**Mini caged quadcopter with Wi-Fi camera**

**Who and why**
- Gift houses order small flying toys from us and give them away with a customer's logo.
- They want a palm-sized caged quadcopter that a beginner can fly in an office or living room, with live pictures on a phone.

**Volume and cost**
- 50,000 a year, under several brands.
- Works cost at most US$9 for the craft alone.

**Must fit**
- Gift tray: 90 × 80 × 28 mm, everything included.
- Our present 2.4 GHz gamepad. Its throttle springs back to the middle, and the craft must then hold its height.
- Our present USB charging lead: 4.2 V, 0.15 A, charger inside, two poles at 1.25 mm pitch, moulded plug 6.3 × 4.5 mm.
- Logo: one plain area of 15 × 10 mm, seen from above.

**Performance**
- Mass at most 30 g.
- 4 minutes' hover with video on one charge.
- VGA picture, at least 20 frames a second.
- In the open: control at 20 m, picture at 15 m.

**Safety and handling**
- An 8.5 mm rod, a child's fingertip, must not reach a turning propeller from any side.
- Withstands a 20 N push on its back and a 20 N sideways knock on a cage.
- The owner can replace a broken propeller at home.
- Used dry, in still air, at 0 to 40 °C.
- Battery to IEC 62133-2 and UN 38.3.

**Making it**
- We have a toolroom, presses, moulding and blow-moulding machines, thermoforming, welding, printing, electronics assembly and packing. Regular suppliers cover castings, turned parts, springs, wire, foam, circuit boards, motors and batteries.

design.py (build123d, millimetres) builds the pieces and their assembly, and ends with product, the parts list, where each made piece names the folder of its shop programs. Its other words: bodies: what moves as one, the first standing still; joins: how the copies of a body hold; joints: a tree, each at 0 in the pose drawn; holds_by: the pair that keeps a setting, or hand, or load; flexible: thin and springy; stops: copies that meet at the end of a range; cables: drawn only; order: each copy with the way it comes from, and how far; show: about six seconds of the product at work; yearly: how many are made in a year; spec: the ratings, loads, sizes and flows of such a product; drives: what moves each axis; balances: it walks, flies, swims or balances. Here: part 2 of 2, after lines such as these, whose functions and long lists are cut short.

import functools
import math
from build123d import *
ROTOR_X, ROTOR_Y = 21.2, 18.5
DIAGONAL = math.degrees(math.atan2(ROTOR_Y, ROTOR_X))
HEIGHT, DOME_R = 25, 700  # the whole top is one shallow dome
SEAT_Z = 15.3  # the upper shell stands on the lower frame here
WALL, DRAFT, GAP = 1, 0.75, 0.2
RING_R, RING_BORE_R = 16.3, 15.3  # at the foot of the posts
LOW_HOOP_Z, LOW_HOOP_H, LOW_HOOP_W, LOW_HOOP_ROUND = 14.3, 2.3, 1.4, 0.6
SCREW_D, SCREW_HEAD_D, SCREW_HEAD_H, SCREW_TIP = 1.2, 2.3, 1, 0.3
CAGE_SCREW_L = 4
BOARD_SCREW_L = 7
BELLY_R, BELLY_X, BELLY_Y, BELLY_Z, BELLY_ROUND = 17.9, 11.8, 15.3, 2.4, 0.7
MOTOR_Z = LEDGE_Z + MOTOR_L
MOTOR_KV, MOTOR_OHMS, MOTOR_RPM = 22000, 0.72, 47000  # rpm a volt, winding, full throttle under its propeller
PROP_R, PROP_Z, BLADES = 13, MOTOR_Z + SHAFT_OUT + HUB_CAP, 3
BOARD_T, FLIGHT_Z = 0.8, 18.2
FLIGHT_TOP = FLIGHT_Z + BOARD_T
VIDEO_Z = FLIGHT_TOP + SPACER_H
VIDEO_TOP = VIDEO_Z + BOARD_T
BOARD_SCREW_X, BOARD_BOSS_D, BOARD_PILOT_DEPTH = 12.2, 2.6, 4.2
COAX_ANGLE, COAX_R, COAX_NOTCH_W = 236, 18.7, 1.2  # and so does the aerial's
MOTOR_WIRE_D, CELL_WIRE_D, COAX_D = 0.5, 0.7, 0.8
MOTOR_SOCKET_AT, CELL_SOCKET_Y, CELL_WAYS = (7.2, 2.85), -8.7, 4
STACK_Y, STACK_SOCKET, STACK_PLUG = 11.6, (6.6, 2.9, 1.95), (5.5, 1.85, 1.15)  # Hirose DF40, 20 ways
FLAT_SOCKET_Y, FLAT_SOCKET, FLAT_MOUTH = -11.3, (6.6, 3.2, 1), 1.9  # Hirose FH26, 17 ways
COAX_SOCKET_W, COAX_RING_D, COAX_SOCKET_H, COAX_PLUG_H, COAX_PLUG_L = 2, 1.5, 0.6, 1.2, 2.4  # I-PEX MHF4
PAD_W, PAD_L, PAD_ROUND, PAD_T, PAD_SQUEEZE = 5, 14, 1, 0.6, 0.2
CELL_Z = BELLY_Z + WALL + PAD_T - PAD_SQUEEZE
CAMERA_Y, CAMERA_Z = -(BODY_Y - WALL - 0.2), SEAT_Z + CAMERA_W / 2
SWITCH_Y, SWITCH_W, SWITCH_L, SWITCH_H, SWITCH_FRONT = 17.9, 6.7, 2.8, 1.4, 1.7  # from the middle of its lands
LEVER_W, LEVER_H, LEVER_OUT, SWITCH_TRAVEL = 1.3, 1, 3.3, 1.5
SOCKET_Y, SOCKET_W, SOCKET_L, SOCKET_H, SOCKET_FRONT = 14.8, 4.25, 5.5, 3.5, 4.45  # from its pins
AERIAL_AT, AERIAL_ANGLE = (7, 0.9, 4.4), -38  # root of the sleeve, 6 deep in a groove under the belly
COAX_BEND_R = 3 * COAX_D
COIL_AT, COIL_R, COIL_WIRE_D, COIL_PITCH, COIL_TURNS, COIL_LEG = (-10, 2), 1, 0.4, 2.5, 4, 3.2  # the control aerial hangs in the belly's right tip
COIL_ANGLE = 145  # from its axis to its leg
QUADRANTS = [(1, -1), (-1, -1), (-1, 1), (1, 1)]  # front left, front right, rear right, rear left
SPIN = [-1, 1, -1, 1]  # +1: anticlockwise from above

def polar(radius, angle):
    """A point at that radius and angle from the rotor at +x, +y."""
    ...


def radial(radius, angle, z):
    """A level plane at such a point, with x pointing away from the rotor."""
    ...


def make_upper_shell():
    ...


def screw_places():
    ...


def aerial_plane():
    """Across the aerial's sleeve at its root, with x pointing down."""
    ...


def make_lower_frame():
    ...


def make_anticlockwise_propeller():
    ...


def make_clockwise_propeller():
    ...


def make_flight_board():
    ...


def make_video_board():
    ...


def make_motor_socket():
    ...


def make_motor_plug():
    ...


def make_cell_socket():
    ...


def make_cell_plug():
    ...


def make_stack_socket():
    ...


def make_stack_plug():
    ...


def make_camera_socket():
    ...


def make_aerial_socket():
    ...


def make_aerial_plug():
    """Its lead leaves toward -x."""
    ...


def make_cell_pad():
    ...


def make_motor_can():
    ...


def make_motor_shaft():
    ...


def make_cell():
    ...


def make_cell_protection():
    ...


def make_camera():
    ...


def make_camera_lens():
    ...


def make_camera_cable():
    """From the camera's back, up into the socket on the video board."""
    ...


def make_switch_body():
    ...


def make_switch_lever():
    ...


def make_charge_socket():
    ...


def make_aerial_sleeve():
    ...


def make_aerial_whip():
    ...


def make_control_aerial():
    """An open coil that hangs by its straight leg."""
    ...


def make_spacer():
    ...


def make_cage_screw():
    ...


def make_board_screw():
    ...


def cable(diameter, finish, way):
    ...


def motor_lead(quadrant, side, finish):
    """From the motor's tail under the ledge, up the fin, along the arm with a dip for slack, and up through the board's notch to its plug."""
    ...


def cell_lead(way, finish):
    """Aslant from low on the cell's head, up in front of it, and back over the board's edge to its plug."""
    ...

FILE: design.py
def aerial_lead():
    """From the sleeve's root, across the belly's left tip, and up through both boards' notches to its plug."""
    inward, top = -aerial_plane().z_dir, VIDEO_TOP + COAX_PLUG_H - COAX_D / 2
    foot = Vector(AERIAL_AT) + inward * COAX_BEND_R + (0, 0, COAX_BEND_R)
    up, over = (0, 0, 1), radial(0, COAX_ANGLE, 0).x_dir
    return cable(COAX_D, "black plastic", [(AERIAL_AT, inward), (foot, up), ((*polar(BELLY_R + WALL + COAX_D, COAX_ANGLE), LOW_HOOP_Z), up),
                                           ((*polar(COAX_R, COAX_ANGLE), FLIGHT_Z), up), ((*polar(COAX_R, COAX_ANGLE), top - COAX_BEND_R), up),
                                           ((*polar(COAX_R + COAX_BEND_R, COAX_ANGLE), top), over)])


ROTORS = ["front left", "front right", "rear right", "rear left"]
PROPELLERS = ["Clockwise propeller-1", "Anticlockwise propeller-1", "Clockwise propeller-2", "Anticlockwise propeller-2"]
BLADE_ANGLES = [-3, 85, 50, 10]
LEAD_COLOURS = {-1: ("red plastic", "blue plastic"), 1: ("black plastic", "white plastic")}
AXES = [(sx * ROTOR_X, sy * ROTOR_Y) for sx, sy in QUADRANTS]
MOTOR_SOCKETS = [(sx * MOTOR_SOCKET_AT[0], sy * MOTOR_SOCKET_AT[1], 90 + 90 * sy) for sx, sy in QUADRANTS]  # x, y, turn
COAX_SOCKET_AT = polar(COAX_R + COAX_BEND_R + COAX_PLUG_L, COAX_ANGLE)

MOTOR = f"coreless motor 6 x 15, shaft 0.8, 3.7 V, {MOTOR_KV} rpm/V, {MOTOR_OHMS} ohm"
CELL = "lithium polymer pouch cell 801421, 3.7 V, 180 mAh, 30C, with protection board (trips at 6 A; its thermistor bars charging outside 0 to 45 C)"
CAMERA = "camera module 6.5 x 6.5 with JPEG encoder (OV3660), VGA at 25 frames/s, fixed focus, 2.8 V, with 17-way flat cable"
SWITCH = "micro slide switch SPDT, 6.7 x 2.8, 1.5 mm travel, side lever, two pegs and four frame tabs, 6 V 0.3 A"
AERIAL = "2.4 GHz sleeve dipole aerial on 0.81 coaxial lead"
ABOVE, BELOW = {"from": [0, 0, 1], "travel": 30}, {"from": [0, 0, -1], "travel": 20}
ON_FLIGHT_BOARD = [*[f"Motor socket-{k}" for k in range(1, 5)], "Cell socket-1", "Stack socket-1", "Spacer-1", "Spacer-2"]
UNDER_FLIGHT_BOARD = ["Charge socket-1", "Control aerial-1"]

product = {
    "name": "Caged micro quadcopter with Wi-Fi camera",
    "yearly": 50000,
    "pieces": {
        "Lower frame": {"folder": "lower_frame", "material": "ABS", "finish": "#f2f2f6 plastic"},
        "Upper shell": {"folder": "upper_shell", "material": "ABS", "finish": "#f2f2f6 plastic"},
        "Clockwise propeller": {"folder": "clockwise_propeller", "material": "PP", "finish": "black plastic"},
        "Anticlockwise propeller": {"folder": "anticlockwise_propeller", "material": "PP", "finish": "black plastic"},
        "Flight board": {"folder": "flight_board", "material": "FR4", "finish": "black plastic"},
        "Video board": {"folder": "video_board", "material": "FR4", "finish": "green plastic"},
        "Cell pad": {"folder": "cell_pad", "material": "foam", "finish": "dark grey foam"},
        "Motor can": {"bought": MOTOR, "material": "steel, nickel plated", "finish": "nickel", "grams": 1.6},
        "Motor shaft": {"bought": MOTOR, "material": "stainless steel", "finish": "steel", "grams": 0.087},
        "Cell": {"bought": CELL, "material": "foil pouch, lithium polymer", "finish": "silver foil", "grams": 4.9},
        "Cell protection": {"bought": CELL, "material": "circuit board under polyimide tape", "finish": "yellow tape", "grams": 0.3},
        "Camera": {"bought": CAMERA, "material": "PC", "finish": "black plastic", "grams": 0.3},
        "Camera lens": {"bought": CAMERA, "material": "glass", "finish": "#1c2a66 plastic", "grams": 0.01},
        "Camera cable": {"bought": CAMERA, "material": "polyimide and copper", "finish": "#b5651d plastic", "grams": 0.02, "flexible": True},
        "Switch body": {"bought": SWITCH, "material": "zinc steel", "finish": "zinc steel", "grams": 0.08},
        "Switch lever": {"bought": SWITCH, "material": "pom", "finish": "dark grey plastic", "grams": 0.01},
        "Charge socket": {"bought": "Molex PicoBlade 53048-0210 through-hole socket, 2 poles, 1 A", "material": "PA6", "finish": "#eee8d8 plastic", "grams": 0.08},
        "Motor socket": {"bought": "Molex Pico-EZmate 78171-0002 socket, 2 ways, 3 A", "material": "LCP", "finish": "black plastic", "grams": 0.03},
        "Motor plug": {"bought": "Molex Pico-EZmate 78172-0002 keyed plug, 2 ways, 3 A", "material": "LCP", "finish": "#eee8d8 plastic", "grams": 0.02},
        "Cell socket": {"bought": "Molex Pico-EZmate 78171-0004 socket, 4 ways, 2.5 A each", "material": "LCP", "finish": "black plastic", "grams": 0.05},
        "Cell plug": {"bought": "Molex Pico-EZmate 78172-0004 keyed plug, 4 ways, 2.5 A each", "material": "LCP", "finish": "#eee8d8 plastic", "grams": 0.04},
        "Stack socket": {"bought": "Hirose DF40C(2.0)-20DS board-to-board socket, 20 ways, 0.3 A each", "material": "LCP", "finish": "black plastic", "grams": 0.04},
        "Stack plug": {"bought": "Hirose DF40C-20DP board-to-board plug, 20 ways, 0.3 A each", "material": "LCP", "finish": "black plastic", "grams": 0.02},
        "Camera socket": {"bought": "Hirose FH26-17S socket with flip-lock clamp for flat cable, 17 ways", "material": "LCP", "finish": "#eee8d8 plastic", "grams": 0.04},
        "Aerial socket": {"bought": "I-PEX MHF4 coaxial socket", "material": "phosphor bronze", "finish": "gold", "grams": 0.01},
        "Aerial plug": {"bought": "I-PEX MHF4 coaxial plug for 0.81 lead", "material": "phosphor bronze", "finish": "gold", "grams": 0.02},
        "Aerial sleeve": {"bought": AERIAL, "material": "brass in heat-shrink tube", "finish": "black plastic", "grams": 0.12},
        "Aerial whip": {"bought": AERIAL, "material": "copper wire in PTFE", "finish": "light grey plastic", "grams": 0.01, "flexible": True},
        "Control aerial": {"bought": "2.4 GHz helical aerial 2.4 x 10, with solder leg", "material": "phosphor bronze", "finish": "copper", "grams": 0.04},
        "Spacer": {"bought": "surface-mount spacer 2.5 x 2, bore 1.4, spigot 1.9, tinned", "material": "brass", "finish": "tin", "grams": 0.06},
        "Cage screw": {"bought": f"TAPPING {SCREW_D}x{CAGE_SCREW_L}", "finish": "nickel"},
        "Board screw": {"bought": f"TAPPING {SCREW_D}x{BOARD_SCREW_L}", "finish": "nickel"},
    },
    "bodies": {"frame": ["Lower frame-1"], "lever": ["Switch lever-1"],
               **{f"{name} rotor": [f"Motor shaft-{k + 1}", PROPELLERS[k]] for k, name in enumerate(ROTORS)}},
    "joins": [*[[f"Motor can-{k}", "Lower frame-1", "press"] for k in range(1, 5)],
              *[[PROPELLERS[k], f"Motor shaft-{k + 1}", "press"] for k in range(4)],
              ["Cell pad-1", "Lower frame-1", "glue"], ["Cell-1", "Cell pad-1", "glue"], ["Cell pad-2", "Cell-1", "glue"],
              ["Aerial sleeve-1", "Lower frame-1", "glue"], ["Camera-1", "Lower frame-1", "glue"],
              *[[copy, "Flight board-1", "solder"] for copy in ["Switch body-1", *ON_FLIGHT_BOARD, *UNDER_FLIGHT_BOARD]],
              *[[copy, "Video board-1", "solder"] for copy in ("Stack plug-1", "Camera socket-1", "Aerial socket-1")],
              *[[f"Motor plug-{k}", f"Motor socket-{k}", "press"] for k in range(1, 5)],
              *[[f"{name} plug-1", f"{name} socket-1", "press"] for name in ("Cell", "Stack", "Aerial")], ["Camera cable-1", "Camera socket-1", "clamp"]],
    # The rotors turn one way only, each about its axis as given. The switch's stops and detent lie inside it.
    "joints": [*[{"name": name, "type": "hinge", "on": "frame", "moves": f"{name} rotor", "at": [*AXES[k], MOTOR_Z], "axis": [0, 0, SPIN[k]]} for k, name in enumerate(ROTORS)],
               {"name": "power", "type": "slide", "on": "frame", "moves": "lever", "at": [0, SWITCH_Y + SWITCH_FRONT, FLIGHT_TOP + SWITCH_H / 2], "axis": [-1, 0, 0],
                "range": [0, SWITCH_TRAVEL], "holds_by": ["Switch lever-1", "Switch body-1"]}],
    "stops": [{"joint": "power", "at": at, "between": ["Switch lever-1", "Switch body-1"]} for at in (0, SWITCH_TRAVEL)],
    # Direct drive at 0.43 mN m an ampere, behind 0.18 ohm of cell, protection, plug, shunt and main switch. Hover: 40900 rpm, 0.74 A a motor.
    # Full throttle at 3.7 V open circuit: over 47000 rpm, 1 A, 1.3 times the weight in thrust; at 3.5 V, 1.2 times.
    # The peak is that of one stalled motor, 3.9 A, until the controller cuts it.
    "drives": [{"joint": name, "by": [f"Motor can-{k + 1}", f"Motor shaft-{k + 1}"], "rated": 0.0004, "peak": 0.0016, "speed": 6 * MOTOR_RPM, "brake": False} for k, name in enumerate(ROTORS)],
    "balances": True,
    # Rails: VBAT, 3.7 V from the cell (2.6 A in hover, 4.3 A at full throttle, 4.5 A allowed), by two red and two black leads to J1.
    #   The charging lead holds the charger (4.2 V, 0.15 A) and its lamp, and feeds VBAT at J2; its return is closed only while the switch is off.
    #   VSW, 2.7 to 4.2 V behind the P-MOSFET Q5, which the tail switch works: 3.9 A for the motors, 0.4 A for video. The switch cuts all drives.
    #   +2V8, 20 mA from U4 on the flight board: controller with radio, inertial sensor, barometer, lamps.
    #   VUP, 3.65 V or more from the boost converter U2 on the video board, which works down to 2 V.
    #   +3V3, 270 mA (500 mA in bursts) from U4 behind it: Wi-Fi processor, and the camera's +2V8, 50 mA from U3.
    # Motors: Q1 to Q4 (5 A each, with flywheel diodes), by two leads each to the sockets M1 to M4. No brakes or encoders.
    #   The controller reads the cell's current at the shunt R11, keeps it under 4.5 A, and stops all four within 0.1 s if it is 1 A over what the throttle asks.
    # Sensors: the inertial sensor U2 and the barometer U3 sit on the flight board. The camera sends JPEG frames of 30 kB by its flat cable to J2 of the video board.
    # Video board: supply, enable and serial line by the stack plug J1; its aerial by the coaxial lead to J3. It is held off while the barometer reads over 45 C on the ground.
    "cables": [*[motor_lead(quadrant, side, finish) for quadrant, spin in zip(QUADRANTS, SPIN) for side, finish in zip((1, -1), LEAD_COLOURS[spin])],
               *[cell_lead(way, "red plastic" if way < CELL_WAYS / 2 else "black plastic") for way in range(CELL_WAYS)], aerial_lead()],
    # Motors, cell and aerial come with their plugs on. Their leads lie outward while the flight board goes down, and are then laid into its notches.
    "order": [{"put": ["Lower frame-1"]},
              *[{"put": [f"Motor can-{k}", f"Motor shaft-{k}"], **ABOVE} for k in range(1, 5)],
              {"put": ["Aerial sleeve-1", "Aerial whip-1"], **BELOW},
              {"put": ["Cell pad-1"], **ABOVE}, {"put": ["Cell-1", "Cell protection-1"], **ABOVE}, {"put": ["Cell pad-2"], **ABOVE},
              {"group": "flight", "steps": [{"put": ["Flight board-1"]}, {"put": ["Switch body-1", "Switch lever-1"], **ABOVE},
                                            {"put": ON_FLIGHT_BOARD, **ABOVE}, {"put": UNDER_FLIGHT_BOARD, **BELOW}]},
              {"put": ["@flight"], **ABOVE}, {"put": [f"Motor plug-{k}" for k in range(1, 5)], **ABOVE}, {"put": ["Cell plug-1"], **ABOVE},
              {"group": "video", "steps": [{"put": ["Video board-1"]}, {"put": ["Stack plug-1"], **BELOW}, {"put": ["Camera socket-1", "Aerial socket-1"], **ABOVE},
                                           {"put": ["Camera-1", "Camera lens-1", "Camera cable-1"], "from": [0, -1, 0], "travel": 10}]},
              {"put": ["@video"], **ABOVE}, {"put": ["Board screw-1", "Board screw-2"], **ABOVE}, {"put": ["Aerial plug-1"], **ABOVE},
              {"put": PROPELLERS, **ABOVE}, {"put": ["Upper shell-1"], **ABOVE},
              {"put": [f"Cage screw-{k + 1}" for k in range(len(screw_places()))], **BELOW}],
    "show": [{"move": {"power": SWITCH_TRAVEL}, "seconds": 0.4}, {"light": True, "seconds": 0.3},
             {"move": dict.fromkeys(ROTORS, 720), "seconds": 1, "steady": True},
             {"move": dict.fromkeys(ROTORS, 3600), "seconds": 2, "steady": True},
             {"move": dict(zip(ROTORS, (5400, 4680, 5400, 4680))), "seconds": 1, "steady": True},
             {"move": dict(zip(ROTORS, (6480, 5760, 7200, 6480))), "seconds": 1, "steady": True},
             {"move": {"power": 0}, "seconds": 0.4}],
    # Watts and hours are for hover with video
    "spec": {"size": [None, 70, HEIGHT], "grams": 25, "volts": 3.7, "watts": 8.5, "run_hours": 0.061,
             "loads": [{"on": "Upper shell-1", "newtons": 20, "way": [0, 0, -1], "at": [0, 0, HEIGHT]},  # a hand on the back
                       {"on": "Lower frame-1", "newtons": 20, "way": [-ROTOR_X, -ROTOR_Y, 0], "at": [*polar(RING_R, DIAGONAL + 20), SEAT_Z]}]},  # a knock on a hoop
}

if __name__ == "__main__":
    can, shaft, pad, spacer = make_motor_can(), make_motor_shaft(), make_cell_pad(), make_spacer()
    clockwise, anticlockwise = make_clockwise_propeller(), make_anticlockwise_propeller()
    cage_screw, board_screw = make_cage_screw(), make_board_screw()
    motor_socket, motor_plug = make_motor_socket(), make_motor_plug()
    sockets = [Location((x, y, FLIGHT_TOP), (0, 0, turn)) for x, y, turn in MOTOR_SOCKETS]
    at_cell, at_coax = Location((0, 0, CELL_Z), (0, 0, 180)), Location((*COAX_SOCKET_AT, VIDEO_TOP), (0, 0, COAX_ANGLE))
    hubs = [Location((x, y, PROP_Z), (0, 0, angle)) for (x, y), angle in zip(AXES, BLADE_ANGLES)]
    at_camera, at_aerial = Location((0, CAMERA_Y, CAMERA_Z)), Location(AERIAL_AT, (0, 0, AERIAL_ANGLE))
    assembly = Compound(children=[
        Location() * make_lower_frame(),  # Lower frame-1
        Location() * make_upper_shell(),  # Upper shell-1
        *[Location((x, y, MOTOR_Z)) * can for x, y in AXES],  # Motor can
        *[Location((x, y, MOTOR_Z)) * shaft for x, y in AXES],  # Motor shaft
        *[hub * clockwise for hub in hubs[0::2]],  # Clockwise propeller
        *[hub * anticlockwise for hub in hubs[1::2]],  # Anticlockwise propeller
        Location((0, 0, BELLY_Z + WALL)) * pad,  # Cell pad-1
        Location((0, 0, FLIGHT_Z - PAD_T)) * pad,  # Cell pad-2
        at_cell * make_cell(),  # Cell-1
        at_cell * make_cell_protection(),  # Cell protection-1
        Location((0, 0, FLIGHT_Z)) * make_flight_board(),  # Flight board-1
        Location((0, SWITCH_Y, FLIGHT_TOP)) * make_switch_body(),  # Switch body-1
        Location((SWITCH_TRAVEL / 2, SWITCH_Y, FLIGHT_TOP)) * make_switch_lever(),  # Switch lever-1
        Location((0, SOCKET_Y, FLIGHT_Z)) * make_charge_socket(),  # Charge socket-1
        Location((*COIL_AT, FLIGHT_TOP), (0, 0, COIL_ANGLE)) * make_control_aerial(),  # Control aerial-1
        *[place * motor_socket for place in sockets],  # Motor socket
        *[place * motor_plug for place in sockets],  # Motor plug
        Location((0, CELL_SOCKET_Y, FLIGHT_TOP)) * make_cell_socket(),  # Cell socket-1
        Location((0, CELL_SOCKET_Y, FLIGHT_TOP)) * make_cell_plug(),  # Cell plug-1
        Location((0, STACK_Y, FLIGHT_TOP)) * make_stack_socket(),  # Stack socket-1
        *[Location((side * BOARD_SCREW_X, 0, FLIGHT_TOP)) * spacer for side in (1, -1)],  # Spacer
        Location((0, 0, VIDEO_Z)) * make_video_board(),  # Video board-1
        Location((0, STACK_Y, VIDEO_Z)) * make_stack_plug(),  # Stack plug-1
        Location((0, FLAT_SOCKET_Y, VIDEO_TOP)) * make_camera_socket(),  # Camera socket-1
        at_coax * make_aerial_socket(),  # Aerial socket-1
        at_coax * make_aerial_plug(),  # Aerial plug-1
        *[Location((side * BOARD_SCREW_X, 0, VIDEO_TOP)) * board_screw for side in (1, -1)],  # Board screw
        at_camera * make_camera(),  # Camera-1
        at_camera * make_camera_lens(),  # Camera lens-1
        at_camera * make_camera_cable(),  # Camera cable-1
        at_aerial * make_aerial_sleeve(),  # Aerial sleeve-1
        at_aerial * make_aerial_whip(),  # Aerial whip-1
        *[Location((x, y, LOW_HOOP_Z), (180, 0, 0)) * cage_screw for x, y in screw_places()],  # Cage screw
    ])
